**Kick-off: bar robot for the club**

Our arts club wants a humanoid robot for its bar nights. It looks for a face, begs for coins, takes a can of beer, pours it into its own basin and pays from its hand. It is satire, but guests will stand next to it, so it has to work. We build one a year in our own workshop, with plain machines and outside cutting or printing where that pays.

**What it handles**
- Standard cans, 66 mm across and 115 or 168 mm tall; rated payload 0.7 kg. Guests offer the can 1.1 to 1.4 m above the floor.
- Euro coins from 20 cent up, at most 25.75 mm across and 2.4 mm thick. A beer costs 3 euro, so up to 15 coins. It may hand over all its takings at once.
- At least 3 litres of beer before emptying. Everything that beer stands in must come out for rinsing.

**Where it works**
- Smooth indoor floors and portable ramps of up to 3 degrees, at 0.25 m/s or more.
- It rolls through an 800 mm doorway with its arm folded, and stays under 2.0 m tall.
- Two people carry it up steps: 45 kg at most, dry.
- Beer will be spilled on it.

**Power and safety**
- 24 V on board, 45 W average draw, 2.5 hours between charges.
- A stop button within a bystander's reach. When it is pressed, the arm must not fall and the can must not drop.
- Guests will shove the arm. That must not wreck its gears.

**Money**
Materials and bought parts should stay near 6,000 euro; our own hours are free. Processes and suppliers are open.

# The design

The worst case is a guest pulling on a full can at the end of the arm, on a tall robot with a small footprint. I start with the floor and work upwards.

**Standing and rolling**

The doorway limits the spread of the feet. Five castors on a 289 mm radius span 2 × (289 sin 72° + 50) = 650 mm with the wheels swung outward. The nearest tipping edge is then 289 cos 36° − 20 = 214 mm from the centre. Four legs of the same length would give only 184 mm. With the tank empty, at 38 kg, a tug of 38 × 9.81 × 0.214 / 1.28 = 62 N on the arm tips it, and less with arm and can held out or on a ramp, so the star needs removable ballast, sized by pull tests. The legs are solid steel bar, 19.05 × 31.75 mm. They weigh 6.6 kg together, and that mass sits low. They are sawn, drilled and welded to a milled hub.

Two driven wheels fixed rigidly among five castors would lose the floor. At the foot of a 3 degree ramp the front castor rises 12.4 mm, and the floor falls 6.8 mm away from a wheel in the middle. So each drive wheel hangs on a hinged bracket with about 8 mm of travel each way. A 9.4 N/mm spring, compressed 9 mm, gives 85 N. Through levers of 72 and 105 mm, and with the drive's own weight, that is about 65 N on the floor, and over 30 N at the ramp's foot. With 42 kg including beer, the slope pulls back 22 N. Allowing 15 N of castor drag, each wheel needs 0.65 N m, and its motor gives 2. Grip governs: 37 / 130 N asks a friction of 0.28, and at the foot, where only the front climbs, about 26 / 60 = 0.43. Dry rubber gives that; a beer-wet ramp must be tried. At 85 rpm a 70 mm wheel rolls at 0.31 m/s.

The trunk turns on a hollow spindle that sits over the post's top, with the wheel leads in its 13 mm bore. Stop pins at ±171 degrees keep those leads from winding up. I allow 50 N m of tipping moment here. The spindle's bearing seat, 20 mm outside and 13 inside, has a section modulus of 645 mm³, so it sees 78 MPa. Even doubled by the notch at its shoulder, that is about half the 305 MPa at which C45 steel yields. The two 6004 bearings, 28 mm apart, each take about 1.8 kN of their 5 kN static rating. A worm gearmotor walks a 20-tooth pinion round a fixed 76-tooth gear: 2 N m × 3.8 = 7.6 N m, against an estimated 3 to swing the trunk.

Above that, a plate, four stainless rods, an oval shelf and one length of slotted aluminium profile carry the upper body. Stock profile costs little, and the coin box and cabinet can be bolted along it.

**An arm with only one joint that lifts**

A human-like shoulder that pitches would hold the whole arm all evening. I estimate can, forearm, elbow drive and upper arm at 20 N m with the elbow open, and a small 24 V gearmotor gives 6. So shoulder and elbow both swing about vertical axes, and only the forearm lifts. The 20 N m goes into bearings instead: two 6003s, 24 mm apart, at about 830 N each, where 3.25 kN is allowed. What remains for the motors is acceleration and a ramp's tilt. That is about 2 N m at the shoulder, which has 6, and under 1 at the elbow, which has 4 through a 3:1 toothed belt.

The lift carries 0.7 kg at 420 mm, or 2.9 N m, plus about 2.4 for forearm and gripper. A bus servo that stalls at 9.2 N m could just lift that, but would let go when stopped. I use a steel worm on a 54-tooth bronze sector. Its lead angle is 4.8 degrees, so it should hold itself. At 30 percent efficiency, 0.8 N m × 54 × 0.3 gives 13 N m. The sector's housing is sawn from box tube, faced, and bored in line. It holds the lift's axis 1,284 mm up, so that a level forearm, even at its cable ties, passes 25 mm over the cap of the elbow's motor and leaves room for a finger. With the axis 26 mm lower, the tube would clear the bare motor by only 2.4 mm.

Pouring rolls the forearm tube by 135 degrees. A can gripped 50 mm off its middle asks 0.35 N m, and the servo is rated for 2 here. The jaws mesh through aluminium gears, and one servo opens them against a spring. The spring's 26 N acts 22 mm from the pivots and the can sits at 60 mm, so each jaw presses with 9.5 N. Through the vee of four rubber pads, at a friction of 0.6, that holds 13 N of can without power. The rated load weighs 6.9 N. A wet can may halve the grip and drop, so trials must set a stronger spring that the servo can still hold open. Fully open, today's is stretched 28 mm at 1.6 N/mm and asks 45 N × 2 × 19.5 mm = 1.8 N m of the rated 2. So the new one must be longer and softer, on pins set further apart, pulling harder when closed but hardly more when open.

For shoves, the shoulder gearbox slips at 10 N m and the trunk's pinion at 3.8, which is 14 at the trunk.

The same servo type pans and nods the head, where I estimate 1 N m against 2, and tips the coin till. Five alike need one spare and one bus.

**Coins and beer**

A bought validator sorts the coins. A motorised payout unit would cost more and need room that the trunk lacks. As the robot may give everything away, good coins fall into a scoop, which a servo swings up so that they slide down a lined chute into the palm. The scoop is sintered nylon, because its odd shape has to fit beside the validator.

The beer runs from a vacuum-formed basin through a hose, funnel and strainer into a clear leg that is the tank. Below its float switch the leg averages about 53 mm inside radius over 460 mm, so it holds about 4 litres. Blow moulding would need a mould for one piece. Two vacuum-formed PETG halves, bonded on flanges, need only simple formers. With the funnel pulled up and the float unplugged, four thumb screws release the tank, its cap lifts off with the strainer, and a tap drains it from a well at the lowest point.

The budget and a run of one decide the rest: laser-cut sheet, turned and sawn stock, printed covers, and two home-made boards with bought controllers.

**Power, leads and assembly**

Two 12 V, 7 Ah lead batteries hold 168 Wh, or about 134 over three hours; the evening takes 45 × 2.5 = 113. They lie at the bottom of a steel cabinet on the back, with fuses, relay and stop button. The button opens both leads of the relay's coil and so cuts the motor rail. Encoders and computer stay alive, so no position is lost. Arm leads run in a channel under the upper arm and loop below the elbow. The gripper's lead is tied along the forearm and unplugs at both ends.

I build from the floor up: star, wheels, spindle, platform, shelf, tank, coin unit, deck, cabinet, arm, then neck, basin and head. The validator lifts out on a hatch to clear a jam. A hex key in the worm's free end winds the lift by hand.

**Verdict on each target**

- Payload: met with a dry can, 0.7 kg, with 5.3 of the lift's 13 N m; a wet one needs the stronger spring. Can sizes: the vee is shaped for 66 mm and its pads are 50 mm high, so both lengths fit; pouring each is to be tested. Height of the offered can: partly met. The jaws take it only at 1,284 mm, about 340 mm in front of the trunk's axis, so the guest has to bring it to that height. Will the club accept that one height?
- Coins: to be tested. I expect the scoop to hold 24 coins of 20 cent, or 10 of 50.
- Beer: met, about 4 litres. Tank, strainer and float come out; basin and hose come off after the drain nut and hose clip.
- Ramps and speed: met at 3 degrees and 0.31 m/s on a dry ramp, without ballast. That rests on the castors and adds pull but no grip, so the drive wheels' springs must be set to suit it and the climb tested. The foot of a ramp over about 3.5 degrees is beyond the springs. The wheels have no brakes, so nothing is sure to hold the robot on a ramp with the power cut. That need is missed: they need spring-applied brakes, sized with the ballast.
- Doorway and height: met, 650 mm and 1,738 mm with the head nodding. The folded arm reaches about 300 mm to the side, inside the castors' 325. A bumper round the castors' swing, 2 × (289 + 50) = 678 mm plus its own depth, must still pass the door.
- Mass: estimated at 38 kg dry from the parts; to be weighed with the ballast out and the brakes and bumper on.
- Voltage and running time: met on paper at 24 V, with 84 percent of those 134 Wh used. Batteries worn to 80 percent would give 107 and fall short, so they are changed at 90 percent, which still gives 121. The 45 W average is to be measured, and so is the worn batteries' capacity, as 121 passes by only 7 percent. If it falls short, 9 Ah blocks of the same size must replace them.
- Spilled beer: to be tested. Lid, dome, gland and the cap on the elbow's motor shed it, but the arm's leads are bare. They need a sleeve that still bends in the loop below the elbow.
- Stop: reach met, with the button 1,085 mm up on the cabinet's back, within the 0.6 to 1.7 m of ISO 13850; the rest is to be tested. Worm and spring should hold the arm and a dry can. The pour axis has only its servo's gear friction, to be tested, and the head may nod.
- Shoves: partly met. The shoulder yields at 25 N on the can where it is taken, but only at 52 N over the basin. The elbow has no clutch, and the lift doesn't yield up or down. The elbow needs a slip clutch at its large pulley, as the small one has no room, and an encoder beyond it, so that a slip can't upset the taught path. The lift needs a strength sum for a leaning guest.
- Cost: not costed, so 6,000 euro isn't shown; the parts list must be priced before release. Stock sections, simple formers, one servo type and home-made boards serve it.

Some weak spots remain. The star has no bumper; two depth sensors watch the floor instead. They can miss a foot, so a contact bumper must stop the wheels. Some joint combinations reach the neck, head or basin. The controller therefore keeps to its taught path.

**It can topple, roll off and run into a foot**

Standing up to a guest's pull, holding on a ramp without power and stopping at a touch are missed. The model that follows lacks the ballast, the brakes, the bumper, the elbow's clutch and encoder, the stronger grip spring and the sleeve on the arm's leads. Every one holds up its release, and so do the lift's strength sum, the pricing of the parts list and the club's answer on the can's height.

design.py (build123d, millimetres) builds the pieces and their assembly, and ends with product, the parts list, where each made piece names the folder of its shop programs. Its other words: bodies: what moves as one, the first standing still; joins: how the copies of a body hold; joints: a tree, each at 0 in the pose drawn; stops: copies that meet at the end of a range; couples: gears, screws, belts and cables; rolls: how it runs on the floor; springs: their two ends; cables: drawn only; order: each copy with the way it comes from, and how far; show: about six seconds of the product at work; along: threaded on before the wire is fixed; yearly: how many are made in a year; spec: the ratings, loads, sizes and flows of such a product; drives: what moves each axis; tools: tool points with their payload. Part 1 of 6:

FILE: design.py
"""Bar robot: begs for coins, buys a can of beer and pours it into its basin. The trunk faces +x."""

import functools
import math
from itertools import product as every

from build123d import *


X, Y, Z = Vector(1, 0, 0), Vector(0, 1, 0), Vector(0, 0, 1)
ORIGIN = (0, 0, 0)


def polar(r, angle):
    return r * math.cos(math.radians(angle)), r * math.sin(math.radians(angle))


def circle_of(d, count, start=0):
    return [polar(d / 2, start + 360 * k / count) for k in range(count)]


def grid(*rows):
    return list(every(*rows))


def at_z(points, z):
    return [(x, y, z) for x, y in points]


def at(origin, z_dir=Z, x_dir=None):
    return Plane(origin, x_dir=x_dir, z_dir=z_dir).location


# Metric screws: pitch, tap drill and clearance hole. Tapping screws are ST2.9.
PITCH = {3: 0.5, 4: 0.7, 5: 0.8, 6: 1, 8: 1.25}
CORE = {3: 2.5, 4: 3.3, 5: 4.2, 6: 5, 8: 6.8}
CLEAR = {3: 3.4, 4: 4.5, 5: 5.5, 6: 6.6, 8: 9}
PILOT, CLINCH_D = 2.3, 4.2
LEAD_IN, PRESS, LIGHT_PRESS, GLUE_LINE = 0.5, 0.02, 0.012, 0.1
K5, G6, SLIP = 0.005, 0.01, 0.02  # on a shaft: within k5 for a pressed ring, within g6 for a clamped one, the play for a bonded one
ROD_D, GROMMET_D = 9.525, 30
# Ball bearings: bore, inner ring, outside, width
BEARINGS = {"6004": (20, 27, 42, 12), "6003": (17, 22.8, 35, 10), "6901": (12, 15.8, 24, 6),
            "628": (8, 13.1, 24, 8), "608": (8, 12.5, 22, 7)}

# Bought drives, about their output axes
SHAFT_D, SHAFT_L, SHAFT_FLAT = 8, 25, 3
PLANET_PILOT, PLANET_HOLES = 20, circle_of(28, 4, 45)
AXLE_D, AXLE_FLAT, AXLE_PILOT, AXLE_HOLES, WHEEL_MOTOR_L = 12, 5, 25, circle_of(35, 4, 45), 108  # the gearheads that carry the wheels
WORM_BOX_H, WORM_BOX_HOLES = 36, grid((-9, 33), (-14, 14))
OUTPUT_D, OUTPUT_BORE, OUTPUT_HUB = 17, 12, (22, 10)  # hollow output of the shoulder's gearbox, and the hub between its bearings
LIMITER_D, LIMITER_H = 28, 14  # disc springs and ring nut of its torque limiter
SERVO_NOSE, SERVO_TAIL, SERVO_W, SERVO_H = 13.75, 44.75, 33.5, 44
HORN_D, HORN_H, HORN_HOLES = 28, 5, circle_of(22, 4, 45)
SERVO_FACE_HOLES = grid((20, 40), (-13, 13))
SERVO_SIDE_HOLES = grid((14, 38), (-10, -34))
SENSOR_L, SENSOR_PITCH, SENSOR_GAP = 40, 1, 1  # inductive switch M8 x 1; its thread sets the gap

# Star base
LEGS, STAR_R, DRIVE_LEGS = 5, 298, (1, 4)
LEG_W, LEG_H, LEG_Z = 19.05, 31.75, 90  # solid flat bar
LEG_SLANT = math.tan(math.radians(90 - 360 / LEGS))
STAR_FLAT, STAR_Z, STAR_H, STAR_SEAT = 21, 86, 40, 30
POST_D, POST_WALL, POST_TOP = 31.75, 3, 460
POST_Z = STAR_Z + STAR_H - STAR_SEAT
CASTOR_R, CASTOR_D, CASTOR_TRAIL, CASTOR_STEM = 289, 60, 20, 20
# The robot stands on its five castors. Each drive wheel swings on a hinge under a leg, 8 down and 8 up, and a spring presses it on the floor with 65 N
WHEEL_D, WHEEL_Y, WHEEL_OFFSET, HINGE_Y, SPRING_Y, SWING = 70, 190, 15, 100, 172, (-4.2, 4.5)
WHEEL_X, SPRING_X = HINGE_Y * LEG_SLANT, SPRING_Y * LEG_SLANT
BRACKET_T, BRACKET_W, BRACKET_TOP, EAR_SPAN, EAR_W, EAR_H = 3.04, 40, 31, 54, 20, 27
HINGE_D, HANGER_W, HANGER_H, HANGER_PLAY = 8, 31.75, 19.05, 0.8
HANGER_HOLES, HINGE_Z = [(y * LEG_SLANT, y) for y in (-10, 10)], LEG_Z - HANGER_H / 2
SPRING_WIRE, SPRING_D, SPRING_COILS, SPRING_FREE = 2, 17, 5, 33  # 9.4 N/mm, 85 N as fitted
SPRING_FITTED = LEG_Z - WHEEL_D / 2 - BRACKET_TOP
GUIDE_D, GUIDE_STOP, GUIDE_NECK, GUIDE_L, WASHER_T = 12.4, 18, 8, 33, 1.2

# Body turn
COLLAR_D, COLLAR_Z, COLLAR_SCREW_Z = 50, 420, 438
TURN_MODULE, TURN_TEETH, PINION_TEETH, TURN_BACKLASH = 1.5, 76, 20, 0.2
GEAR_Z, GEAR_H, GEAR_BORE, GEAR_HOLES = 479, 10, 30, circle_of(40, 4, 45)
PINION_FACE = 13
PINION_Z = GEAR_Z + (GEAR_H - PINION_FACE) / 2
# The pinion sits in a friction hub, which slips before a push on the arm harms the worm gearbox
SLIP_D, SLIP_SEAT, SLIP_THREAD, SLIP_NUT_H, SLIP_TOP, SLIP_SCREW_Z = 26, 18, 16, 12, 21.5, 18.5
PINION_ANGLE = 33.5
PINION_AT = polar(TURN_MODULE * (TURN_TEETH + PINION_TEETH) / 2, PINION_ANGLE)
TURN_HUB_Z, TURN_HUB_H, TURN_HUB_D, TURN_HUB_HOLES = 495, 40, 52, circle_of(64, 4, 45)
TURN_HOME, TURN_WAY, TURN_HUB_WAY = (-48, 0), 13, 36
TURN_STOP_R, TURN_STOP_D, TURN_LIMIT = 32, 5, 171  # a pin in the hub meets one in the gear, so the wheel leads can't wind up
NIP_H, NIP_FLOOR, NIP_MOUTH, NIP_GRIP, NIP_HOLES = 39, 3, 24, 8, grid((17,), (-21, 21))  # guard of the pinion
PLATFORM_Z, PLATFORM_T, PLATFORM_L, PLATFORM_W = 500, 4.76, 228, 186
PLATFORM_TOP = PLATFORM_Z + PLATFORM_T
TURN_MOTOR_HOLES = [(PINION_AT[0] + y, PINION_AT[1] - x) for x, y in WORM_BOX_HOLES]
COVER_L, COVER_W, COVER_H, COVER_WALL, COVER_BEVEL = 200, 140, 49, 2.4, 11
COVER_HOLES = grid((-92, 92), (-60, 60))

# Frame
LOWER_RODS, UPPER_RODS = grid((-45, 100), (-80, 80)), grid((-8, 108), (-92, 92))
SHELF_Z, SHELF_T, SHELF_X, SHELF_L, SHELF_W = 668, 6.35, 75, 420, 330
SHELF_TOP, SHELF_PORT = SHELF_Z + SHELF_T, (-66, -34)
ROD_FOOT_FLOOR = 2
JUNCTION_AT, JUNCTION, JUNCTION_HOLES = (-96, -64), (40, 26, 22), grid((-13, 13), (0,))  # the base unplugs here
LEAD_CLIPS, LEAD_CLIP_D, LEAD_CLIP_TAB = grid((158, 192), (76,)), 3, -9
# Two depth sensors under the shelf watch the floor ahead of the star for feet, stools and steps
FLOOR_SENSORS, FLOOR_SENSOR, FLOOR_SENSOR_TILT = grid((205,), (-104, 104)), (36, 24, 22), 30
FLOOR_SENSOR_HOLES, FLOOR_CLIPS = grid((-12, 8), (0,)), grid((60,), (-104, 104))
SPINE_X, SPINE_W, SLOT_LIP = -35, 30, 2.2  # slot 8 profile, 30 x 30
SPINE_FRONT, SPINE_BACK = SPINE_X + SPINE_W / 2, SPINE_X - SPINE_W / 2
GUSSET_L, GUSSET_H, GUSSET_T, GUSSET_FOOT, GUSSET_BACK = 46, 78, 5, 30, 56
DECK_TOP, DECK_T = 1145, 9.53
DECK_Z = DECK_TOP - DECK_T
DECK_POSTS, DECK_POST_D = grid((2, 104), (-85, 85)), 12.7
DECK_BACK_HOLES, DECK_SIDE, DECK_NOSE = (-80, 80), -93, -104  # the arm stops 25 or more short of the deck's side
FILLER_T, FILLER_SINK, FILLER_HOLES = 6, 2, [(-28.5, 0), (46, 16)]  # leaves 2.4 over the arm, too little for a finger
TOP_Z, TOP_T = 1246, 6.35
TOP_FACE = TOP_Z + TOP_T

# Coin unit; euro coins are up to 25.75 across and 2.4 thick
BOX_Z, BOX_H, BOX_FRONT, BOX_W, BOX_T = 888, 104, 126, 244, 1.52
BOX_SCREWS = grid((SPINE_FRONT + 10, BOX_FRONT - 10), (16, 88))
BOX_SPINE_Z, BOX_PORT = 70, (-70, 45)
BOX_INSIDE = BOX_FRONT - BOX_T
COIN_X, COIN_Y, COIN_SLOT, MOUTH_T = 74, 52, (27, 3.2), 2.4
# Validator of the 3.5 inch format, placed from its entry slot. Bad coins fall straight through into the return cup, good ones leave further back
ACCEPTOR, ACCEPTOR_AT, ACCEPTOR_HOLES, ACCEPT_X = (89, 50, 102), (-29, -13), grid((-10, 10), (-18,)), -30
HATCH_L, HATCH_W, HATCH_AT, HATCH_HOLES = 114, 56, (-29, -10.8), grid((-80, 22), (-11,))
CHUTE_Y, CHUTE_Z, CHUTE_SLOPE, CHUTE_L, CHUTE_W, CHUTE_H, CHUTE_T = 90, 12.3, 15, 117, 48, 12, 1.21
CHUTE_TAIL, LINER_W, LINER_T, WINDOW_TOP = 20.5, 42, 0.4, 43  # the window passes a coin on its edge
CHUTE_FLANGE_W, CHUTE_FLANGE_T, CHUTE_FLANGE_Z, CHUTE_SCREWS = 60, 3.04, (4, 54), grid((-18, 18), (48.5,))
# The till hangs beside the validator, down into the black carrier, and holds 24 coins of 20 cent or 10 of 50; its servo shakes each coin down.
# To pay, the servo swings it up about its lip and the takings slide into the chute
TILL_X, TILL_Z, TILL_HANG, TILL_TIP = BOX_INSIDE - SERVO_W / 2, 913, 66, 23
TILL_R, TILL_WALL, TILL_LIP, TILL_FLOOR, TILL_GAP = 109.5, 1.5, 5, 91, 1.2
TILL_SIDE = [(2, -TILL_WALL), (98.5, -TILL_WALL), (114, 33.5), (70, 52), (10, 16), (2, 2)]  # along its floor from the axis, and over it
TILL_WAY = (-1, 100.5)  # back and front of its well
TILL_CHEEK, TILL_GRIP, TILL_SCREWS = 6.6, 4, HORN_HOLES[1:]
RAMP_Z, RAMP_SLOPE, CUP_FLOOR, CUP_LIP = 856, 30, 845, 8  # where good coins slide into the till, and where bad ones wait
CARRIER_PLAN = [(-12, 14), (120, 14), (120, 85), (102.5, 85), (102.5, 117.5), (-2.5, 117.5), (-2.5, 66), (-12, 66)]
CARRIER_H, CARRIER_WALL, CARRIER_HOLES = 70, 2.4, [(-6, 21), (-6, 58), (112, 21), (111, 75)]  # as deep as the till all over
STALK_Y, STALK_Z, STALK_X, STALK_L, STALK_D, STALK_PIN, PALM_X, PALM_TURN = 55, 836, 6, 211, 7.938, 18, 182, 20
RIB_W, RIB_H = 18, 28  # holds the stalk from end to end of the carrier
BUTTON_AT, LAMP_AT = (-27, 16), (96, 65)
# Palm: x, height of the middle, half width, half thickness
PALM_ROWS = [(0, 2, 24, 15), (25, -3, 29, 17), (55, -14, 38, 17), (85, -26, 42, 15), (110, -31, 40, 12)]
FINGERS = {-27: 0.96, -9: 1, 9: 0.96, 27: 0.86}  # across the palm: length
FINGER = [(0, -30, 11), (38, -25, 10), (60, -10, 8.6), (69, 5, 7.6)]  # knuckles: x, z, radius
THUMB = [(42, -20, -6, 16), (72, -38, 5, 12.5), (98, -43, 7, 10), (117, -39, 4, 8.5)]

# Cabinet
CABINET_Z, CABINET_H, CABINET_D, CABINET_W, CABINET_T = 880, 258, 115, 200, 1.21
CABINET_SPINE_Z = (30, 200)
CABINET_SIDE_Z, CABINET_FLOOR_Y, CABINET_SEAM = (30, 190), (-86, 86), 10
LID_D, LID_H, LID_Z, LID_EAVE = 128, 36, 1147.3, 3  # the lid has no open hole, and laps all four walls
LID_SCREW_X, LID_SCREW_Z = (-25, -85), 1122
HARNESS_AT = (-34, 208)  # the same on the far side
CLIP_AT, CLIP_D, CLIP_TAB = (-40, 85), 12, -15  # guides the hanging leads
GLAND_AT, GLAND_THREAD, GLAND_NUT_H, CHARGING_D = (-52, 170), 5, 2.8, 5  # the gland grips the charging lead's sheath
BATTERY, STRAP_W, STRAP_FOOT, FOAM_T, FOAM_GAP = (94, 151, 65), 25, 88, 6.35, 4.6  # 12 V 7 Ah blocks on their sides
BATTERY_X = -CABINET_T - FOAM_GAP - BATTERY[0] / 2
SHIELD_Y, SHIELD_Z, SHIELD_RIB, SHIELD_SCREWS = (-92, 20), (5, 140), -48, grid((24, 124), (0,))  # the terminals' cover
BOARD_W, BOARD_H, BOARD_T, BOARD_GAP = 86, 100, 1.6, 10
BOARD_HOLES = grid((-39, 39), (-46, 46))
BOARD_PLACES = grid((-50, 50), (186,))
SOCKETS = {"power": (-31, -14), "motor 1": (-22, -43), "motor 2": (0, -43), "motor 3": (22, -43),
           "input 1": (-33, 2), "input 2": (-33, 13), "input 3": (-33, 24), "input 4": (-33, 35),
           "lamp": (32, -14), "coin": (30, 6), "stop": (32, 22), "test": (32, 35), "servo 1": (24, 4), "servo 2": (24, 15), "servo 3": (24, -6.5)}
NANO_AT = (0, 28)
STOP_AT, SWITCH_AT, RELAY_AT = (62, 205), (10, 212), (-48, 190)
FUSES_AT = [(10, 172), (46, 166), (76, 166)]  # main, logic, charging
RELAY_HOLES = grid((-22, 22), (0,))
COMPUTER_X, COMPUTER_H, COMPUTER_HOLES = -77, 82, grid((-20, 20), (-70, 70))
AMPLIFIER_AT, AMPLIFIER_HOLES = (21, -57), grid((-11, 11), (0,))

# Beer: basin, hose, funnel and the two clear legs. The long leg is the tank, and unscrews by hand to be rinsed; the short one stays dry
DRAIN_X, HOSE_D, HOSE_BORE, GUARD_TUBE_D = 44, 16, 12, 25.4
BASIN_X, BASIN_L, BASIN_W, BASIN_TILT, BASIN_DRAFT, BASIN_WALL = 105, 232, 140, 6, 6, 2
BASIN_DEPTH, BASIN_KNEE, BASIN_RAMP, BASIN_SEAT_H = 40, 12, 15, 12
BASIN_FLOOR = TOP_FACE + BASIN_SEAT_H
# The seat's rails carry the basin's floor and ramp, and its four horns keep it from turning, so the drain only seals
SEAT_D, SEAT_X, SEAT_RAIL_Y, SEAT_RIB, SEAT_HORN = 64, (14, 170), 48, 9, 12
SEAT_HOLES = grid((52, 106), (-SEAT_RAIL_Y, SEAT_RAIL_Y))
SUMP_D, SUMP_H, SUMP_DRAFT = 48, 4.5, 30  # sinks the drain's head below the floor
GASKET_T, GASKET_FITTED = 1.5, 1.2
FUNNEL_X, FUNNEL_STEM, FUNNEL_PORT, HOSE_END = 260, 17, 21, 656  # the hose's end is pushed 40 into the stem
VENT_D, LONG_VENT_X = 6, 167  # the tank lets its air out
STRAINER_X, STRAINER_HOLES = 243, circle_of(74, 3, 60)
LEG_WALL_T, LEG_SINK, LEG_SEAM, CAP_T = 1.5, 4, 0.09, 8  # each half is a little less than half round, for draft
# Clear legs: length along the axis, radius
LONG_LEG = [(-30, 77), (-5, 77), (20, 77), (50, 76.5), (130, 67), (250, 56), (370, 43), (410, 46), (462, 62), (500, 50), (518, 0)]
SHORT_LEG = [(-30, 52), (20, 51), (110, 42), (220, 32), (275, 31), (305, 29), (320, 21), (328, 0)]
LONG_LEG_AT, LONG_LEG_LEAN = (222, 0, SHELF_Z - CAP_T), -7
SHORT_LEG_AT, SHORT_LEG_LEAN = (70, -85, 465), 9
LONG_CAP_HOLES, SHORT_CAP_HOLES = [polar(88, angle) for angle in (78, 140, -140, -78)], grid((-20, 14), (6,))
LEG_FLANGE, LEG_BEVEL, LEG_COLLAR_H, LEG_COLLAR_GAP = 7, 1.1, 16, 0.3  # the tank's halves are bonded on their flanges, and into the collar
# The tap sits in a well below the tank's foot: diameter and reach of its face, draft
TAP_AT, WELL_D, WELL_L, WELL_DRAFT, TAP_D, TAP_SEAT = (168, 154), 30, 56, 3, 12, 13
TAP_BOSS_D, TAP_BOSS_H, TAP_HOLE = 22, 9, 17  # bonded to the well; the tap screws into it from outside
FLOAT_AT = (-47, 22)

# Arm
SHOULDER_AT, ARM_Z, ARM_ANGLE = (-55, -135), 1108, -10
ARM_L, ARM_W, ARM_H, ARM_NOSE = 280, 44.45, 19.05, 55
ARM_BOLTS, ARM_SINK, ARM_PILOT = circle_of(32, 4, 45), 5, 12
JOINT_Z, JOINT_H, SPACER_BORE = DECK_TOP, 34, 31  # the bearing pairs of shoulder and elbow
BLOCK_W, BLOCK_H, NUT_ROOM, BLOCK_HOLES = 58, 56, 42, grid((-24, 24), (-24, 24))
MOTOR_PLATE_T, KEY_W, KEY_L, KEY_DEPTH = 4.76, 4, 25, 2.5  # a DIN 6885 key takes the shoulder's torque
KEY_Z = JOINT_Z + BLOCK_H + MOTOR_PLATE_T + 4
DOME_D, DOME_H, DOME_WALL, DOME_FOOT, DOME_HOLES = 50, 36, 2, 3, WORM_BOX_HOLES[2:]  # keeps beer off the torque limiter
BELT_PITCH, BIG_TEETH, SMALL_TEETH, BELT_CENTRES = 5, 36, 12, 113.4  # HTD 5M-350
BIG_D, SMALL_D = (round(n * BELT_PITCH / math.pi - 1.14, 2) for n in (BIG_TEETH, SMALL_TEETH))
PULLEY_H, BELT_T = 11, 1.7
GROOVE_DEPTH, GROOVE_R, GROOVE_FLANK, GROOVE_TIP = 2.16, 1.63, 6, 0.48  # H5M groove, ISO 13050
# The belt's guard is also the elbow's stop, so many degrees from the folded arm; the first keeps the cradle off the elbow's motor
GUARD_FLOOR, GUARD_H, GUARD_STOP_H, GUARD_GRIP, ELBOW_LIMITS = 5, 17.2, 27, 10.2, (-80, 125)
GUARD_HOLES, ARM_TIES = grid((-82, -62), (0,)), (84, 228)
STAND_X, STAND_L, STAND_H, STAND_ROOF, STAND_GAP = ARM_L - BELT_CENTRES, 36, 33, 5, 30
STAND_HOLES = grid((-12, 12), (-18.6, 18.6))
MOTOR_CAP_D, MOTOR_CAP_H, MOTOR_CAP_T, MOTOR_CAP_Z = 40, 58.4, 2.4, 30  # keeps beer off the elbow's motor, which ends 86 over its stand
ELBOW_HOME, ARM_PORT, ARM_CHANNEL = ARM_L + 42, 126, 13
TUBE_L, TUBE_W, TUBE_WALL, FACING, HOUSING_TOP = 76.2, 63.5, 9.525, 0.5, 1304  # box tube, faced on its four sides
HOUSING_L, HOUSING_W, HOUSING_WALL = TUBE_L - 2 * FACING, TUBE_W - 2 * FACING, TUBE_WALL - FACING
HUB_TAIL, HUB_BOSS = 50, 43.5  # the tail is the home switch's one mark and meets the stop
HUB_H, HUB_PLATE, HUB_SINK, HUB_HOLES = JOINT_H + 2, 9, 4.4, grid((-32.5, 32.5), (-26, 26))
HOUSING_Z = JOINT_Z + HUB_PLATE
HOUSING_SLOT, HOUSING_SLOT_Z = 16, 1250
LIFT_Z, LIFT_HOME, LIFT_STOPS, HOUSING_LID_T = 1284, (-18.5, -24), [(-24, -1.4), (24, 0.6)], 1.52
SKIRT_X, SKIRT_W, SKIRT_DEPTHS = 45, 30, (48, 36)  # the lid keeps fingers out of the sector's slots
WORM_MODULE, WORM_D, WORM_L, SECTOR_TEETH, WORM_BACKLASH = 1.5, 18, 32, 54, 0.15
HELIX = math.degrees(math.asin(WORM_MODULE / WORM_D))
WORM_LEAD = math.pi * WORM_MODULE / math.cos(math.radians(HELIX))
SECTOR_R = SECTOR_TEETH * WORM_LEAD / math.pi / 2
SECTOR_T, SECTOR_BOSS, SECTOR_PILOT = 12.7, 13, 1.5
SECTOR_SPAN = [360 * teeth / SECTOR_TEETH for teeth in (-12.5, 2.5)]  # it meets its stop pin before the forearm can reach the elbow's motor
WINDER_AF, WINDER_PILOT, WINDER_DEPTH = 4, 4.1, 5  # a hex key in the worm's free end winds the lift by hand
PIN_TILT = 30  # the sector's pin goes in, and is driven out, through the housing's slots
WORM_Z = LIFT_Z - SECTOR_R - WORM_D / 2
CAP_D, CAP_H, CAP_SPIGOT, CAP_HOLES = 40, 3, 1.5, circle_of(32, 3)
END_PLAY = 0.1
WORM_END, LIFT_END = ((size - END_PLAY) / 2 - CAP_SPIGOT for size in (HOUSING_L, HOUSING_W))
LIFT_MOTOR_X, NECK_D, NECK_FLANGE, NECK_HOLES = 88, 42, 8, circle_of(52, 4, 45)
COUPLING_X, COUPLING_L, COUPLING_SCREWS = 48.5, 25, (53.5, 68.5)
BULB_X, BULB_R, BALL_X, BALL_R, BALL_WALL = 76, 28, 158, 55, 2.5
GUARD_SCREW_X, GUARD_SCREW_R, PRONG_Z, PRONG_X = 76, 24, (-22, 22), 209
GUARD_PORT_X, GUARD_PORT = -28, (24, 8)  # passes the leads with their plugs on
HOOPS, HOOP_T, HOOP_W = {"Small": (118, 36.5), "Middle": (130, 46), "Large": (143, 51.8)}, 3.04, 4  # x, inside radius
LIFT_FLANGE_Y, LIFT_FLANGE_T, LIFT_HOLES = 44, 6, grid((-9, 9), (-11, 11))
CRADLE_W, CRADLE_FRONT, CRADLE_BACK, CRADLE_WEB, CRADLE_RECESS = 34, -32, 34, 6, 13.5
FOREARM_Y = -LIFT_FLANGE_Y - CRADLE_W / 2
FOREARM_D, FOREARM_BORE, FOREARM_L, FOREARM_SEAT, FOREARM_PIN = 19.05, 11.65, 274, 30, 18
GRIP_X, WRIST_SEAT, WRIST_BOLT = 360, -54, -66
FOREARM_TIES, GRIP_LEAD_D = (70, 135, 200), 3  # the gripper's lead lies along the tube, and unplugs at both servos
JAW_Y, JAW_H, JAW_T, JAW_TIP, JAW_VEE = 18, 70, 7, 104, 28
JAW_MODULE, JAW_TEETH, JAW_BACKLASH = 2, 18, 0.3
JAW_EARS, GRIP_SERVO_Z = (-29.5, 25), 20
JAW_GEAR_T, JAW_SINK, JAW_GEAR_THREADS = 5, 2, circle_of(22, 4)  # metal teeth bear the servo's stall
CAN_D, CAN_X = 66, 60  # standard drinks can
# A spring between the jaws' heels pulls with 26 N, so the can stays gripped without power; the servo opens against it
HEEL_AT, HEEL_D, HEEL_H, HEEL_PIN, HEEL_PIN_L, HEEL_GAP, GRIP_SPRING_Z = (22, 6), 8, 35, 3, 24, 11, -22
GRIP_SPRING_WIRE, GRIP_SPRING_D, GRIP_SPRING_COILS, GRIP_SPRING_STRETCH = 1.2, 10, 19, 16
GRIP_SPRING_FITTED = 2 * (JAW_Y + HEEL_AT[1]) - HEEL_PIN - GRIP_SPRING_WIRE
PAD_W, PAD_H, PAD_T = 16, 50, 3

NECK_X, NECK_TUBE_D, NECK_WALL, NECK_TOP = -56, 63.5, 3, 1402
HEAD_TURN, NECK_WAY, NECK_PORT_Z, NECK_SKIRT = 10, -22, 1376, 15
NECK_PORT_D, NECK_WAY_R, NECK_WAY_SPAN = 24, 28, 110  # both pass a USB plug, 8 x 16, beside the other leads
TIE_RODS, TIE_L = grid((-23, 23), (0,)), 170
NECK_CAP_SPIGOT, NECK_CAP_H, PAN_HUB_H, PAN_SCREW_Z = 6, 42, 20, 11
NECK_CAP_Z = NECK_TOP - NECK_CAP_SPIGOT
PAN_D, PAN_FLAT = 7.938, 3.2
PAN_Z, YOKE_Z = TOP_Z + HORN_H, NECK_CAP_Z + NECK_CAP_H + PAN_HUB_H
NOD_Z, YOKE_HALF, YOKE_W, YOKE_T, YOKE_FOOT, YOKE_KNEE = 1558, 80, 32, 3.04, 31, 36
FRAME_T, FRAME_HALF, FRAME_Y, FRAME_Z = 1.9, 76.9, 24, (-22, 52)
FRAME_HOLES = grid((-62, 62), (-10, 42))
DISC_D, DISC_H, DISC_HOLES, FACE_SCREWS, FACE_GAP = 130, 34, grid((-38, 38), (-12, 40)), (-50, 50), 3
FACE_T, PLATE_T, PLATE_TOP = 1.52, 4, 178
EYE_X, EYE_Z, EYE_D, PUPIL_D = 115, 84, 46, 14
EYE_ROD_D, EYE_ROD_Z, CLAMP_Z, CROSS_Z, CROSS_D = 5, (32, 172), (40, 143, 163), 125, 2.5
CLAMP_D, CLAMP_L = 9.525, 33
HEAD_SENSORS = {"Camera": (14, 86, 11), "Microphone": (-24, 86, 8), "Range sensor": (4, 160, 13)}  # x, z, half the screw distance


# Features that the pieces share

def block(x0, x1, y0, y1, z0, z1, mode=Mode.ADD):
    with Locations((x0, y0, z0)):
        Box(x1 - x0, y1 - y0, z1 - z0, align=Align.MIN, mode=mode)


def pegs(d, starts, way, length, mode=Mode.ADD):
    with Locations(*[Plane(p, z_dir=way) for p in starts]):
        Cylinder(d / 2, length, align=(Align.CENTER, Align.CENTER, Align.MIN), mode=mode)


def holes(d, starts, way, depth):
    pegs(d, starts, way, depth, Mode.SUBTRACT)


def tapped(m, starts, way, depth):
    """Blind threads; the tap drill goes three pitches further."""
    holes(m, starts, way, depth)
    holes(CORE[m], starts, way, depth + 3 * PITCH[m])


def lead_in(d, starts, way):
    with Locations(*[Plane(p, z_dir=way) for p in starts]):
        Cone(d / 2 + LEAD_IN, d / 2, LEAD_IN, align=(Align.CENTER, Align.CENTER, Align.MIN), mode=Mode.SUBTRACT)


def seat(d, starts, way, depth):
    holes(d, starts, way, depth)
    lead_in(d, starts, way)


def outline(points, plane=Plane.XY):
    return plane * Face(Wire.make_polygon([(u, v, 0) for u, v in points]))


def stepped(outside, inside=(), edge=LEAD_IN):
    """Half section of a turned piece from z = 0; each step is (diameter, z at its end). Outer corners are chamfered."""
    def side(steps):
        ends = [0] + [z for _, z in steps]
        return [(d / 2, z) for (d, _), a, b in zip(steps, ends, ends[1:]) for z in (a, b)]
    corners = side(outside) + side(inside or [(0, outside[-1][1])])[::-1]
    points = []
    for a, b, c in zip(corners[-1:] + corners, corners, corners[1:] + corners[:1]):
        come, go = Vector(*b) - Vector(*a), Vector(*c) - Vector(*b)
        size = min(edge, round(0.3 * min(come.length, go.length), 1))
        if b[0] and size and come.cross(go).Z > 0:
            points += [tuple(Vector(*b) + step.normalized() * size)[:2] for step in (-come, go)]
        else:
            points.append(b)
    return outline(points, Plane.XZ)


def strip(points, t, plane):
    """Section of a sheet bent along a centre line, with an inside radius of one thickness."""
    line = [Vector(*p) for p in points]
    ways = [(b - a).normalized() for a, b in zip(line, line[1:])]
    edges, ends = [], []
    for side in (t / 2, -t / 2):
        left = [Z.cross(way) * side for way in ways]
        start = last = line[0] + left[0]
        for k, corner in enumerate(line[1:-1]):
            a, b = ways[k], ways[k + 1]
            back = 1.5 * t * math.tan(math.radians(a.get_angle(b)) / 2)
            first, second = corner - a * back + left[k], corner + b * back + left[k + 1]
            edges += [Edge.make_line(last, first), Edge.make_tangent_arc(first, a, second)]
            last = second
        edges.append(Edge.make_line(last, line[-1] + left[-1]))
        ends.append((start, line[-1] + left[-1]))
    return plane * Face(Wire(edges + [Edge.make_line(p, q) for p, q in zip(*ends)]))


def flange(start, end, out, up, reach, t):
    """Folds a flange toward up along a sheet's outer corner; the sheet itself ends two thicknesses short of that corner."""
    run = Vector(end) - Vector(start)
    section = strip([(-2 * t - 1, t / 2), (-t / 2, t / 2), (-t / 2, reach)], t, Plane(start, x_dir=out, z_dir=out.cross(up)))
    extrude(section, run.length, dir=run.normalized())


def tooth_gap(module, teeth, backlash):
    """The gap that a 20 degree hob leaves, centred on +x."""
    pitch_r = module * teeth / 2
    base_r, root_r, tip_r = pitch_r * math.cos(math.radians(20)), pitch_r - 1.25 * module, pitch_r + 1.2 * module
    involute = lambda r: math.tan(a := math.acos(min(base_r / r, 1))) - a
    half = lambda r: math.degrees((math.pi * module / 2 + backlash) / (2 * pitch_r) - involute(pitch_r) + involute(r))
    low = max(base_r, root_r + 0.3 * module)
    flank = [polar(r, half(r)) for r in (low, (low + tip_r) / 2, tip_r)]
    root = polar(root_r, half(low) - math.degrees(0.15 * module / root_r))
    other = lambda p: (p[0], -p[1])
    return Face(Wire([Edge.make_three_point_arc(*flank), Edge.make_line(flank[2], other(flank[2])),
                      Edge.make_three_point_arc(*map(other, flank[::-1])), Edge.make_line(other(flank[0]), other(root)),
                      Edge.make_line(other(root), root), Edge.make_line(root, flank[0])]))


def cut_teeth(module, teeth, backlash, height):
    gap = tooth_gap(module, teeth, backlash)
    extrude([Rot(0, 0, 360 * (k + 0.5) / teeth) * gap for k in range(teeth)], height, dir=Z, mode=Mode.SUBTRACT)


def frame_rod(d, length):
    with BuildPart() as rod:
        pegs(d, [ORIGIN], Z, length)
        tapped(5, [ORIGIN], Z, 13)
        tapped(5, [(0, 0, length)], -Z, 13)
    return rod.part


def sleeve(d, bore, length):
    with BuildPart() as tube:
        pegs(d, [ORIGIN], Z, length)
        holes(bore, [ORIGIN], Z, length)
    return tube.part


# Star base

def make_star_hub():
    with BuildPart() as hub:
        with BuildSketch():
            RegularPolygon(STAR_FLAT, LEGS, major_radius=False, rotation=180)
        extrude(amount=STAR_H)
        seat(POST_D + 0.15, [(0, 0, STAR_H)], -Z, STAR_SEAT)
        seat(22, [ORIGIN], Z, STAR_H)  # way for the wheel cables
    return hub.part


def make_star_leg():
    with BuildPart() as leg:
        block(STAR_FLAT, STAR_R, -LEG_W / 2, LEG_W / 2, 0, LEG_H)
        tapped(8, [(CASTOR_R, 0, 0)], Z, CASTOR_STEM + 2)
    return leg.part


def make_drive_leg():
    spots = [SPRING_Y] + [HINGE_Y + y for _, y in HANGER_HOLES]
    with BuildPart() as leg:
        add(make_star_leg())
        tapped(5, [(y * math.hypot(1, LEG_SLANT), 0, 0) for y in spots], Z, 12)
    return leg.part


def make_wheel_hanger():
    half = (EAR_SPAN - HANGER_PLAY) / 2 - BRACKET_T
    with BuildPart() as hanger:
        Box(2 * half, HANGER_W, HANGER_H)
        holes(HINGE_D - PRESS, [(-half, 0, 0)], X, 2 * half)
        holes(CLEAR[5], at_z(HANGER_HOLES, -HANGER_H / 2), Z, HANGER_H)
    return hanger.part


def make_spring_guide():
    """Its shoulder ends the wheel's way up, and the washer under it the way down."""
    with BuildPart() as guide:
        revolve(stepped([(GUIDE_D, GUIDE_STOP), (GUIDE_NECK, GUIDE_L)], [(5.2, GUIDE_L)], 0.3), Axis.Z)
    return guide.part


def make_wheel_spring():
    return sleeve(SPRING_D, SPRING_D - 2 * SPRING_WIRE, SPRING_FITTED)


def make_post():
    return sleeve(POST_D, POST_D - 2 * POST_WALL, POST_TOP - POST_Z)


def make_wheel_bracket():
    """With a spring seat on each side, so that it serves left and right."""
    t, under, hinge_y, seat_x = BRACKET_T, BRACKET_TOP - BRACKET_T, HINGE_Y - WHEEL_Y, SPRING_X - WHEEL_X
    with BuildPart() as bracket:
        extrude(strip([(t / 2, -21), (t / 2, under + t / 2), (hinge_y - EAR_W / 2, under + t / 2)], t, Plane.YZ), BRACKET_W / 2, both=True)
        for out in (X, -X):
            flange(*[(out.X * EAR_SPAN / 2, hinge_y + y, under) for y in (-EAR_W / 2, EAR_W / 2)], out, Z, EAR_H, t)
        spring_seat = Plane((0, SPRING_Y - WHEEL_Y, under))
        with BuildSketch(spring_seat):
            SlotCenterToCenter(2 * seat_x, SPRING_D + 4)
        extrude(amount=t)
        with BuildSketch(spring_seat):
            with Locations((-seat_x, 0), (seat_x, 0)):
                SlotOverall(GUIDE_NECK + 3.4, GUIDE_NECK + 1.4, rotation=90)
        extrude(amount=t, mode=Mode.SUBTRACT)
        holes(AXLE_PILOT + 0.3, [ORIGIN], Y, t)
        holes(CLEAR[4], [(x, 0, z) for x, z in AXLE_HOLES], Y, t)
        holes(HINGE_D + 0.1, [(-EAR_SPAN / 2, hinge_y, HINGE_Z - WHEEL_D / 2)], X, EAR_SPAN)
    return bracket.part


# Body turn

def make_spindle():
    shoulder, seat_z, socket = TURN_HUB_Z - COLLAR_Z, GEAR_Z - COLLAR_Z, POST_TOP - COLLAR_Z
    top = shoulder + TURN_HUB_H
    with BuildPart() as spindle:
        revolve(stepped([(COLLAR_D, seat_z), (GEAR_BORE - 0.04, seat_z + GEAR_H + 1), (25, shoulder), (20 - G6, top - 1), (17.6, top + 2), (20, top + 12)],
                        [(POST_D + 0.15, socket), (TURN_WAY, top + 12)]), Axis.Z)  # two 6004 bearings, M20 x 1.5
        tapped(4, at_z(GEAR_HOLES, seat_z), -Z, 8)
        for way in (X, -Y):
            holes(6, [(0, 0, COLLAR_SCREW_Z - COLLAR_Z)], way, COLLAR_D)
    return spindle.part


def make_turn_gear(teeth=True):
    with BuildPart() as gear:
        revolve(stepped([(TURN_MODULE * (TURN_TEETH + 2), GEAR_H)], [(GEAR_BORE, GEAR_H)]), Axis.Z)
        if teeth:
            cut_teeth(TURN_MODULE, TURN_TEETH, TURN_BACKLASH, GEAR_H)
        holes(CLEAR[4], at_z(GEAR_HOLES, 0), Z, GEAR_H)
        holes(9, [(*TURN_HOME, 0)], Z, GEAR_H)  # mark for the home sensor
        holes(TURN_STOP_D - PRESS, [(-TURN_STOP_R, 0, 0)], Z, GEAR_H)
    return gear.part


def make_turn_pinion(teeth=True):
    with BuildPart() as pinion:
        revolve(stepped([(TURN_MODULE * (PINION_TEETH + 2), PINION_FACE)], [(SLIP_SEAT + 0.05, PINION_FACE)]), Axis.Z)
        if teeth:
            cut_teeth(TURN_MODULE, PINION_TEETH, TURN_BACKLASH, PINION_FACE)
    return pinion.part


def make_turn_hub():
    _, _, bore, width = BEARINGS["6004"]
    face = PLATFORM_TOP - TURN_HUB_Z
    with BuildPart() as hub:
        revolve(stepped([(TURN_HUB_D, face), (76, face + 8), (TURN_HUB_D, TURN_HUB_H)],
                        [(bore - PRESS, width), (TURN_HUB_WAY, TURN_HUB_H - width), (bore - PRESS, TURN_HUB_H)]), Axis.Z)
        holes(5, at_z(TURN_HUB_HOLES, face), Z, 8)
        holes(TURN_STOP_D - PRESS, [(TURN_STOP_R, 0, face)], Z, 8)
    return hub.part


def inner_sleeve(size, height, way):
    """The nut clamps it between the inner rings of a pair; its collar keeps it on the axis until the shaft comes."""
    bore, _, _, width = BEARINGS[size]
    length = height - 2 * width
    with BuildPart() as spacer:
        revolve(stepped([(bore + 4, length / 2 - 1.5), (way - 0.6, length / 2 + 1.5), (bore + 4, length)], [(bore + 0.1, length)], 0.3), Axis.Z)
    return spacer.part


def make_turn_sleeve():
    return inner_sleeve("6004", TURN_HUB_H, TURN_HUB_WAY)


def make_platform():
    t = PLATFORM_T
    hangers = [(SHORT_LEG_AT[0] + x, SHORT_LEG_AT[1] + y) for x, y in SHORT_CAP_HOLES]
    guard = [tuple(Vector(*PINION_AT) + Vector(*p).rotate(Axis.Z, PINION_ANGLE))[:2] for p in NIP_HOLES]
    with BuildPart() as platform:
        with BuildSketch():
            RectangleRounded(PLATFORM_L, PLATFORM_W, 6)
        extrude(amount=t)
        for d, places in ((TURN_HUB_D + 0.3, [(0, 0)]), (12, [PINION_AT]), (8, [TURN_HOME]), (CLEAR[3], COVER_HOLES),
                          (CLEAR[4], TURN_MOTOR_HOLES + hangers), (CLEAR[5], TURN_HUB_HOLES + LOWER_RODS + [(TURN_STOP_R, 0)]), (3, guard)):
            holes(d, at_z(places, 0), Z, t)
    return platform.part


def make_pinion_guard():
    """Hangs from z = 0 round the pinion; the gear lies toward -x."""
    centres = TURN_MODULE * (TURN_TEETH + PINION_TEETH) / 2
    with BuildPart() as guard:
        with BuildSketch():
            RectangleRounded(52, 56, 5)
        extrude(amount=-NIP_H)
        holes(42, [ORIGIN], -Z, NIP_H - NIP_FLOOR)
        holes(TURN_MODULE * (TURN_TEETH + 2) + 4, [(-centres, 0, 0)], -Z, NIP_MOUTH)
        holes(CLEAR[3], at_z(NIP_HOLES, 0), -Z, NIP_H)
        holes(6.5, at_z(NIP_HOLES, -NIP_GRIP), -Z, NIP_H)
    return guard.part


def cover_body(inset):
    bevel = COVER_BEVEL - 0.6 * inset
    with BuildPart() as body:
        with BuildSketch():
            RectangleRounded(COVER_L - 2 * inset, COVER_W - 2 * inset, 13 - inset)
        extrude(amount=COVER_H - inset - bevel)
        extrude(body.faces().sort_by(Axis.Z)[-1], bevel, taper=45)
    return body.part


def make_drive_cover():
    w = COVER_WALL
    with BuildPart() as cover:
        add(cover_body(0))
        add(cover_body(w), mode=Mode.SUBTRACT)
        pegs(10, at_z(COVER_HOLES, 0), Z, COVER_H - 1)
        add(cover_body(0), mode=Mode.INTERSECT)
        holes(PILOT, at_z(COVER_HOLES, 0), Z, 12)
        holes(22, [(0, 0, COVER_H), (*TURN_HOME, COVER_H)], -Z, w)  # ways for the cables
    return cover.part


# Frame

def make_lower_rod():
    return frame_rod(ROD_D, SHELF_Z - PLATFORM_TOP)


def make_upper_rod():
    return frame_rod(ROD_D, BOX_Z - SHELF_TOP - ROD_FOOT_FLOOR)


def make_rod_foot():
    with BuildPart() as foot:
        revolve(stepped([(15, 9)], [(CLEAR[5], ROD_FOOT_FLOOR), (ROD_D + 0.1, 9)]), Axis.Z)
    return foot.part


def make_deck_post():
    return frame_rod(DECK_POST_D, TOP_Z - DECK_TOP)


def make_shelf():
    *leg_screws, float_at = [(LONG_LEG_AT[0] + x, y) for x, y in (*LONG_CAP_HOLES, FLOAT_AT)]
    with BuildPart() as shelf:
        with BuildSketch():
            with Locations((SHELF_X, 0)):
                Ellipse(SHELF_L / 2, SHELF_W / 2)
        extrude(amount=SHELF_T)
        for d, places in ((CLEAR[5], LOWER_RODS + UPPER_RODS), (CLEAR[8], [(SPINE_X, 0)]), (5, [(SPINE_FRONT + GUSSET_FOOT, 0)]),
                          (4, leg_screws), (9, [(STRAINER_X + x, y) for x, y in STRAINER_HOLES]), (12, [float_at]),
                          (3, [(x, y + LEAD_CLIP_TAB) for x, y in LEAD_CLIPS + FLOOR_CLIPS]), (CLEAR[3], [(JUNCTION_AT[0] + x, JUNCTION_AT[1]) for x, _ in JUNCTION_HOLES]),
                          (CLEAR[3], [(x + u, y) for x, y in FLOOR_SENSORS for u, _ in FLOOR_SENSOR_HOLES]),
                          (FUNNEL_PORT, [(FUNNEL_X, 0)]), (VENT_D + 2, [(LONG_VENT_X, 0)]), (GROMMET_D, [SHELF_PORT])):
            holes(d, at_z(places, 0), Z, SHELF_T)
    return shelf.part


def make_spine():
    face, length = SPINE_W / 2, DECK_Z - SHELF_TOP
    half_slot = [(face, 4.1), (face - SLOT_LIP, 4.1), (face - SLOT_LIP, 8.2), (10, 8.2), (6, 4.2)]
    slot = half_slot + [(x, -y) for x, y in half_slot[::-1]]
    with BuildPart() as spine:
        block(-face, face, -face, face, 0, length)
        extrude([Rot(0, 0, 90 * k) * outline(slot) for k in range(4)], length, dir=Z, mode=Mode.SUBTRACT)
        holes(CORE[8], [ORIGIN], Z, length)
        holes(8, [ORIGIN], Z, 22)
        holes(8, [(0, 0, length)], -Z, 22)
    return spine.part


def deck_plan():
    x, y = SHOULDER_AT
    with BuildSketch() as plan:
        Polygon((SPINE_BACK, 98), (SPINE_BACK, DECK_NOSE), (x - 34, DECK_NOSE), (x - 34, y - 34), (x + 34, y - 34), (x + 90, DECK_SIDE), (117, DECK_SIDE), (117, 98), align=None)
        fillet(plan.vertices(), 4)
    return plan.sketch


def filler_screws():
    return [(SHOULDER_AT[0] + x, SHOULDER_AT[1] + y) for x, y in FILLER_HOLES]


def make_deck_filler():
    """Hangs from z = 0 under the deck's nose, wherever the upper arm sweeps."""
    with BuildPart() as filler:
        extrude(deck_plan(), -FILLER_T)
        split(bisect_by=Plane((0, DECK_NOSE - 1, 0), z_dir=-Y))
        holes(ARM_W + 1.5, [(*SHOULDER_AT, 0)], -Z, FILLER_T)
        holes(10.5, [(SHOULDER_AT[0] + x, SHOULDER_AT[1] + y, 0) for x, y in BLOCK_HOLES], -Z, FILLER_T - 2)
        holes(CLEAR[3], at_z(filler_screws(), 0), -Z, FILLER_T)
        holes(6.2, at_z(filler_screws(), -FILLER_T), Z, FILLER_SINK)
    return filler.part


def make_deck():
    x, y = SHOULDER_AT
    with BuildPart() as deck:
        extrude(deck_plan(), DECK_T)
        for d, places in ((CLEAR[8], [(SPINE_X, 0)]), (30, [SHOULDER_AT]), (GUARD_TUBE_D + 0.3, [(DRAIN_X, 0)]), (3, filler_screws()),
                          (CLEAR[5], DECK_POSTS + [(x + u, y + v) for u, v in BLOCK_HOLES])):
            holes(d, at_z(places, 0), Z, DECK_T)
        tapped(4, grid((SPINE_BACK,), DECK_BACK_HOLES, (DECK_T / 2,)), X, 11)
    return deck.part


def neck_way():
    """The way for the head's leads, beside the pan servo's horn."""
    with BuildSketch() as way:
        Circle(NECK_WAY_R)
        Polygon((0, 0), *[polar(2 * NECK_WAY_R, side * NECK_WAY_SPAN / 2 - 90) for side in (-1, 1)], align=None, mode=Mode.INTERSECT)
        fillet(way.vertices(), 3)
    return way.sketch


def make_top_plate():
    with BuildPart() as plate:
        with BuildSketch() as plan:
            Polygon((-92, 40), (-92, -40), (-10, -96), (117, -96), (117, 96), (-10, 96), align=None)
            fillet(plan.vertices(), 8)
            with Locations((NECK_X, 0)):
                Circle(HORN_D / 2 + 1, mode=Mode.SUBTRACT)
                add(neck_way(), mode=Mode.SUBTRACT)
        extrude(amount=TOP_T)
        for d, places in ((CLEAR[5], DECK_POSTS), (20.5, [(DRAIN_X, 0)]), (CLEAR[4], [(NECK_X + x, y) for x, y in TIE_RODS]),
                          (CLEAR[3], [(NECK_X + y, x) for x, y in SERVO_FACE_HOLES] + SEAT_HOLES),
                          (CLEAR[3], [(AMPLIFIER_AT[0] + x, AMPLIFIER_AT[1]) for x, _ in AMPLIFIER_HOLES])):
            holes(d, at_z(places, 0), Z, TOP_T)
    return plate.part


# Coin unit

def till_servo_screws():
    face = CHUTE_Y - CHUTE_W / 2 - TILL_CHEEK - HORN_H
    return [(BOX_FRONT, face + v, TILL_Z - BOX_Z + u) for u, v in SERVO_SIDE_HOLES]


def make_coin_box():
    t, side, top = BOX_T, BOX_W / 2 - BOX_T, BOX_H - BOX_T - 0.3
    with BuildPart() as box:
        extrude(strip([(SPINE_FRONT + t / 2, top), (SPINE_FRONT + t / 2, t / 2), (BOX_FRONT - t / 2, t / 2), (BOX_FRONT - t / 2, top)], t, Plane.XZ),
                side - 2 * t, both=True)
        for (x, inward), out in every(((SPINE_FRONT, X), (BOX_FRONT, -X)), (Y, -Y)):
            flange((x, out.Y * side, 6), (x, out.Y * side, top - 3), out, inward, 17, t)
        holes(PILOT, [(x, -BOX_W / 2, z) for x, z in BOX_SCREWS], Y, BOX_W)
        for d, places in ((CLEAR[5], UPPER_RODS), (CLEAR[3], CARRIER_HOLES), (HOSE_D + 4, [(DRAIN_X, 0)])):
            holes(d, at_z(places, 0), Z, t)
        with BuildSketch():  # ways for the till, and for the coins that leave the validator
            with Locations((sum(TILL_WAY) / 2, CHUTE_Y)):
                RectangleRounded(TILL_WAY[1] - TILL_WAY[0], CHUTE_W + 2 * TILL_GAP, 1)
            with Locations((COIN_X + ACCEPT_X / 2, COIN_Y + 5)):
                RectangleRounded(COIN_SLOT[0] - ACCEPT_X + 4, 26, 2)
        extrude(amount=t, mode=Mode.SUBTRACT)
        holes(CLEAR[5], [(SPINE_FRONT, 0, BOX_SPINE_Z)], X, t)
        holes(GROMMET_D, [(SPINE_FRONT, *BOX_PORT)], X, t)
        block(BOX_INSIDE, BOX_FRONT, CHUTE_Y - CHUTE_W / 2 - 0.5, CHUTE_Y + CHUTE_W / 2 + 0.5, CHUTE_Z, WINDOW_TOP, Mode.SUBTRACT)  # coin window
        holes(PILOT, [(BOX_FRONT, CHUTE_Y + y, z) for y, z in CHUTE_SCREWS], -X, t)
        holes(CLEAR[3], till_servo_screws(), -X, t)
        holes(12.3, [(BOX_FRONT, *BUTTON_AT), (BOX_FRONT, *LAMP_AT)], -X, t)
    return box.part


def make_coin_box_cover():
    t, side = BOX_T, BOX_W / 2 - BOX_T / 2
    with BuildPart() as cover:
        extrude(strip([(-side, 0), (-side, BOX_H - t / 2), (side, BOX_H - t / 2), (side, 0)], t, Plane.YZ.offset(SPINE_FRONT)), BOX_FRONT - SPINE_FRONT, dir=X)
        holes(CLEAR[3], [(x, -BOX_W / 2, z) for x, z in BOX_SCREWS], Y, BOX_W)
        holes(HOSE_D + 3, [(DRAIN_X, 0, BOX_H)], -Z, t)
        holes(PILOT, [(COIN_X + x, COIN_Y + y, BOX_H) for x, y in HATCH_HOLES], -Z, t)
        with BuildSketch(Plane((COIN_X, COIN_Y, BOX_H))):
            with Locations(ACCEPTOR_AT):
                RectangleRounded(ACCEPTOR[0] + 2, ACCEPTOR[1] + 1.2, 2)
        extrude(amount=-t, mode=Mode.SUBTRACT)
    return cover.part


def make_coin_hatch():
    """Lifts out with the mouth and the acceptor, to clear a jam."""
    with BuildPart() as hatch:
        with BuildSketch():
            with Locations(HATCH_AT):
                RectangleRounded(HATCH_L, HATCH_W, 4)
            RectangleRounded(COIN_SLOT[0] + 3, 6, 1, mode=Mode.SUBTRACT)
        extrude(amount=BOX_T)
        holes(CLEAR[3], at_z(ACCEPTOR_HOLES + HATCH_HOLES, 0), Z, BOX_T)
    return hatch.part

def make_coin_mouth():
    with BuildPart() as mouth:
        with BuildSketch():
            with Locations((0, -7)):
                RectangleRounded(36, 32, 3)
        extrude(amount=MOUTH_T)
        for sizes, mode in ((((34, 12, MOUTH_T), (42, 26, 20)), Mode.ADD), (((*COIN_SLOT, 5), (37, 21, 20)), Mode.SUBTRACT)):
            for length, width, z in sizes:
                with BuildSketch(Plane.XY.offset(z)):
                    RectangleRounded(length, width, width / 4)
            loft(mode=mode)
        with BuildSketch():
            RectangleRounded(*COIN_SLOT, COIN_SLOT[1] / 4)
        extrude(amount=5, mode=Mode.SUBTRACT)
        holes(CLEAR[3], at_z(ACCEPTOR_HOLES, 0), Z, MOUTH_T)
        holes(6.5, at_z(ACCEPTOR_HOLES, MOUTH_T), Z, 20)
    return mouth.part


TILL = at((TILL_X, CHUTE_Y - CHUTE_W / 2, TILL_Z), Y, -X) * Rot(0, 0, -TILL_HANG)


def till_side(inset):
    with BuildSketch() as side:
        Polygon(*TILL_SIDE, align=None)
        if inset:
            offset(amount=-inset, kind=Kind.INTERSECTION)
        Circle(TILL_R - inset, mode=Mode.INTERSECT)
        fillet(side.vertices().sort_by(Axis.X)[-3:], 8 - inset)
    return side.sketch


def make_coin_till():
    """A scoop about the z axis; its floor lies along +x, and its wall toward the validator on z = 0."""
    w, rim = TILL_WALL, Vector(*TILL_SIDE[3])
    inlet = TILL.inverse() * Pos(COIN_X + ACCEPT_X + 1, CHUTE_Y - CHUTE_W / 2, RAMP_Z - 0.5)
    with BuildPart() as till:
        extrude(till_side(0), CHUTE_W)
        extrude(Pos(0, 0, w) * till_side(w), CHUTE_W - 2 * w, mode=Mode.SUBTRACT)
        extrude(outline([(0, 0), (rim.X + 4, 0), (rim.X + 4, rim.Y), (0, rim.Y)], Plane.XY.offset(w)), CHUTE_W - 2 * w, dir=Z, mode=Mode.SUBTRACT)
        block(-TILL_LIP, 2, -w, 0, (CHUTE_W - LINER_W) / 2, (CHUTE_W + LINER_W) / 2)
        with Locations(inlet):
            Box(COIN_SLOT[0] + 2, 2 * w + 2, 50, align=(Align.CENTER, Align.CENTER, Align.MIN), mode=Mode.SUBTRACT)
        with BuildSketch():
            add(till_side(0))
            Circle(SERVO_W / 2, mode=Mode.INTERSECT)
        extrude(amount=-TILL_CHEEK)
        pegs(HORN_D, [(0, 0, -TILL_CHEEK)], Z, TILL_CHEEK - 0.8)
        holes(CLEAR[3], at_z(TILL_SCREWS, 0), -Z, TILL_CHEEK)
        holes(6.2, at_z(TILL_SCREWS, 0), -Z, TILL_CHEEK - TILL_GRIP)
    return till.part


def make_coin_chute():
    """A channel along x; it passes its flange at the origin."""
    t, side = CHUTE_T, CHUTE_W / 2 - CHUTE_T / 2
    with BuildPart() as chute:
        extrude(strip([(-side, CHUTE_H), (-side, t / 2), (side, t / 2), (side, CHUTE_H)], t, Plane.YZ.offset(-CHUTE_TAIL)), CHUTE_TAIL + CHUTE_L, dir=X)
        extrude(outline([(CHUTE_L - 8, CHUTE_H), (CHUTE_L, CHUTE_H - 4), (CHUTE_L, CHUTE_H)], Plane.XZ), CHUTE_W, both=True, mode=Mode.SUBTRACT)
    return chute.part


def make_chute_flange():
    """Welded round the chute, and screwed to the box's front; y is the height in the box."""
    low, high = CHUTE_FLANGE_Z
    with BuildPart() as plate:
        with BuildSketch():
            with Locations((0, (low + high) / 2)):
                RectangleRounded(CHUTE_FLANGE_W, high - low, 3)
        extrude(amount=CHUTE_FLANGE_T)
        block(-CHUTE_W / 2 - 0.1, CHUTE_W / 2 + 0.1, CHUTE_Z, WINDOW_TOP, 0, CHUTE_FLANGE_T, Mode.SUBTRACT)
        holes(CLEAR[3], at_z(CHUTE_SCREWS, 0), Z, CHUTE_FLANGE_T)
    return plate.part
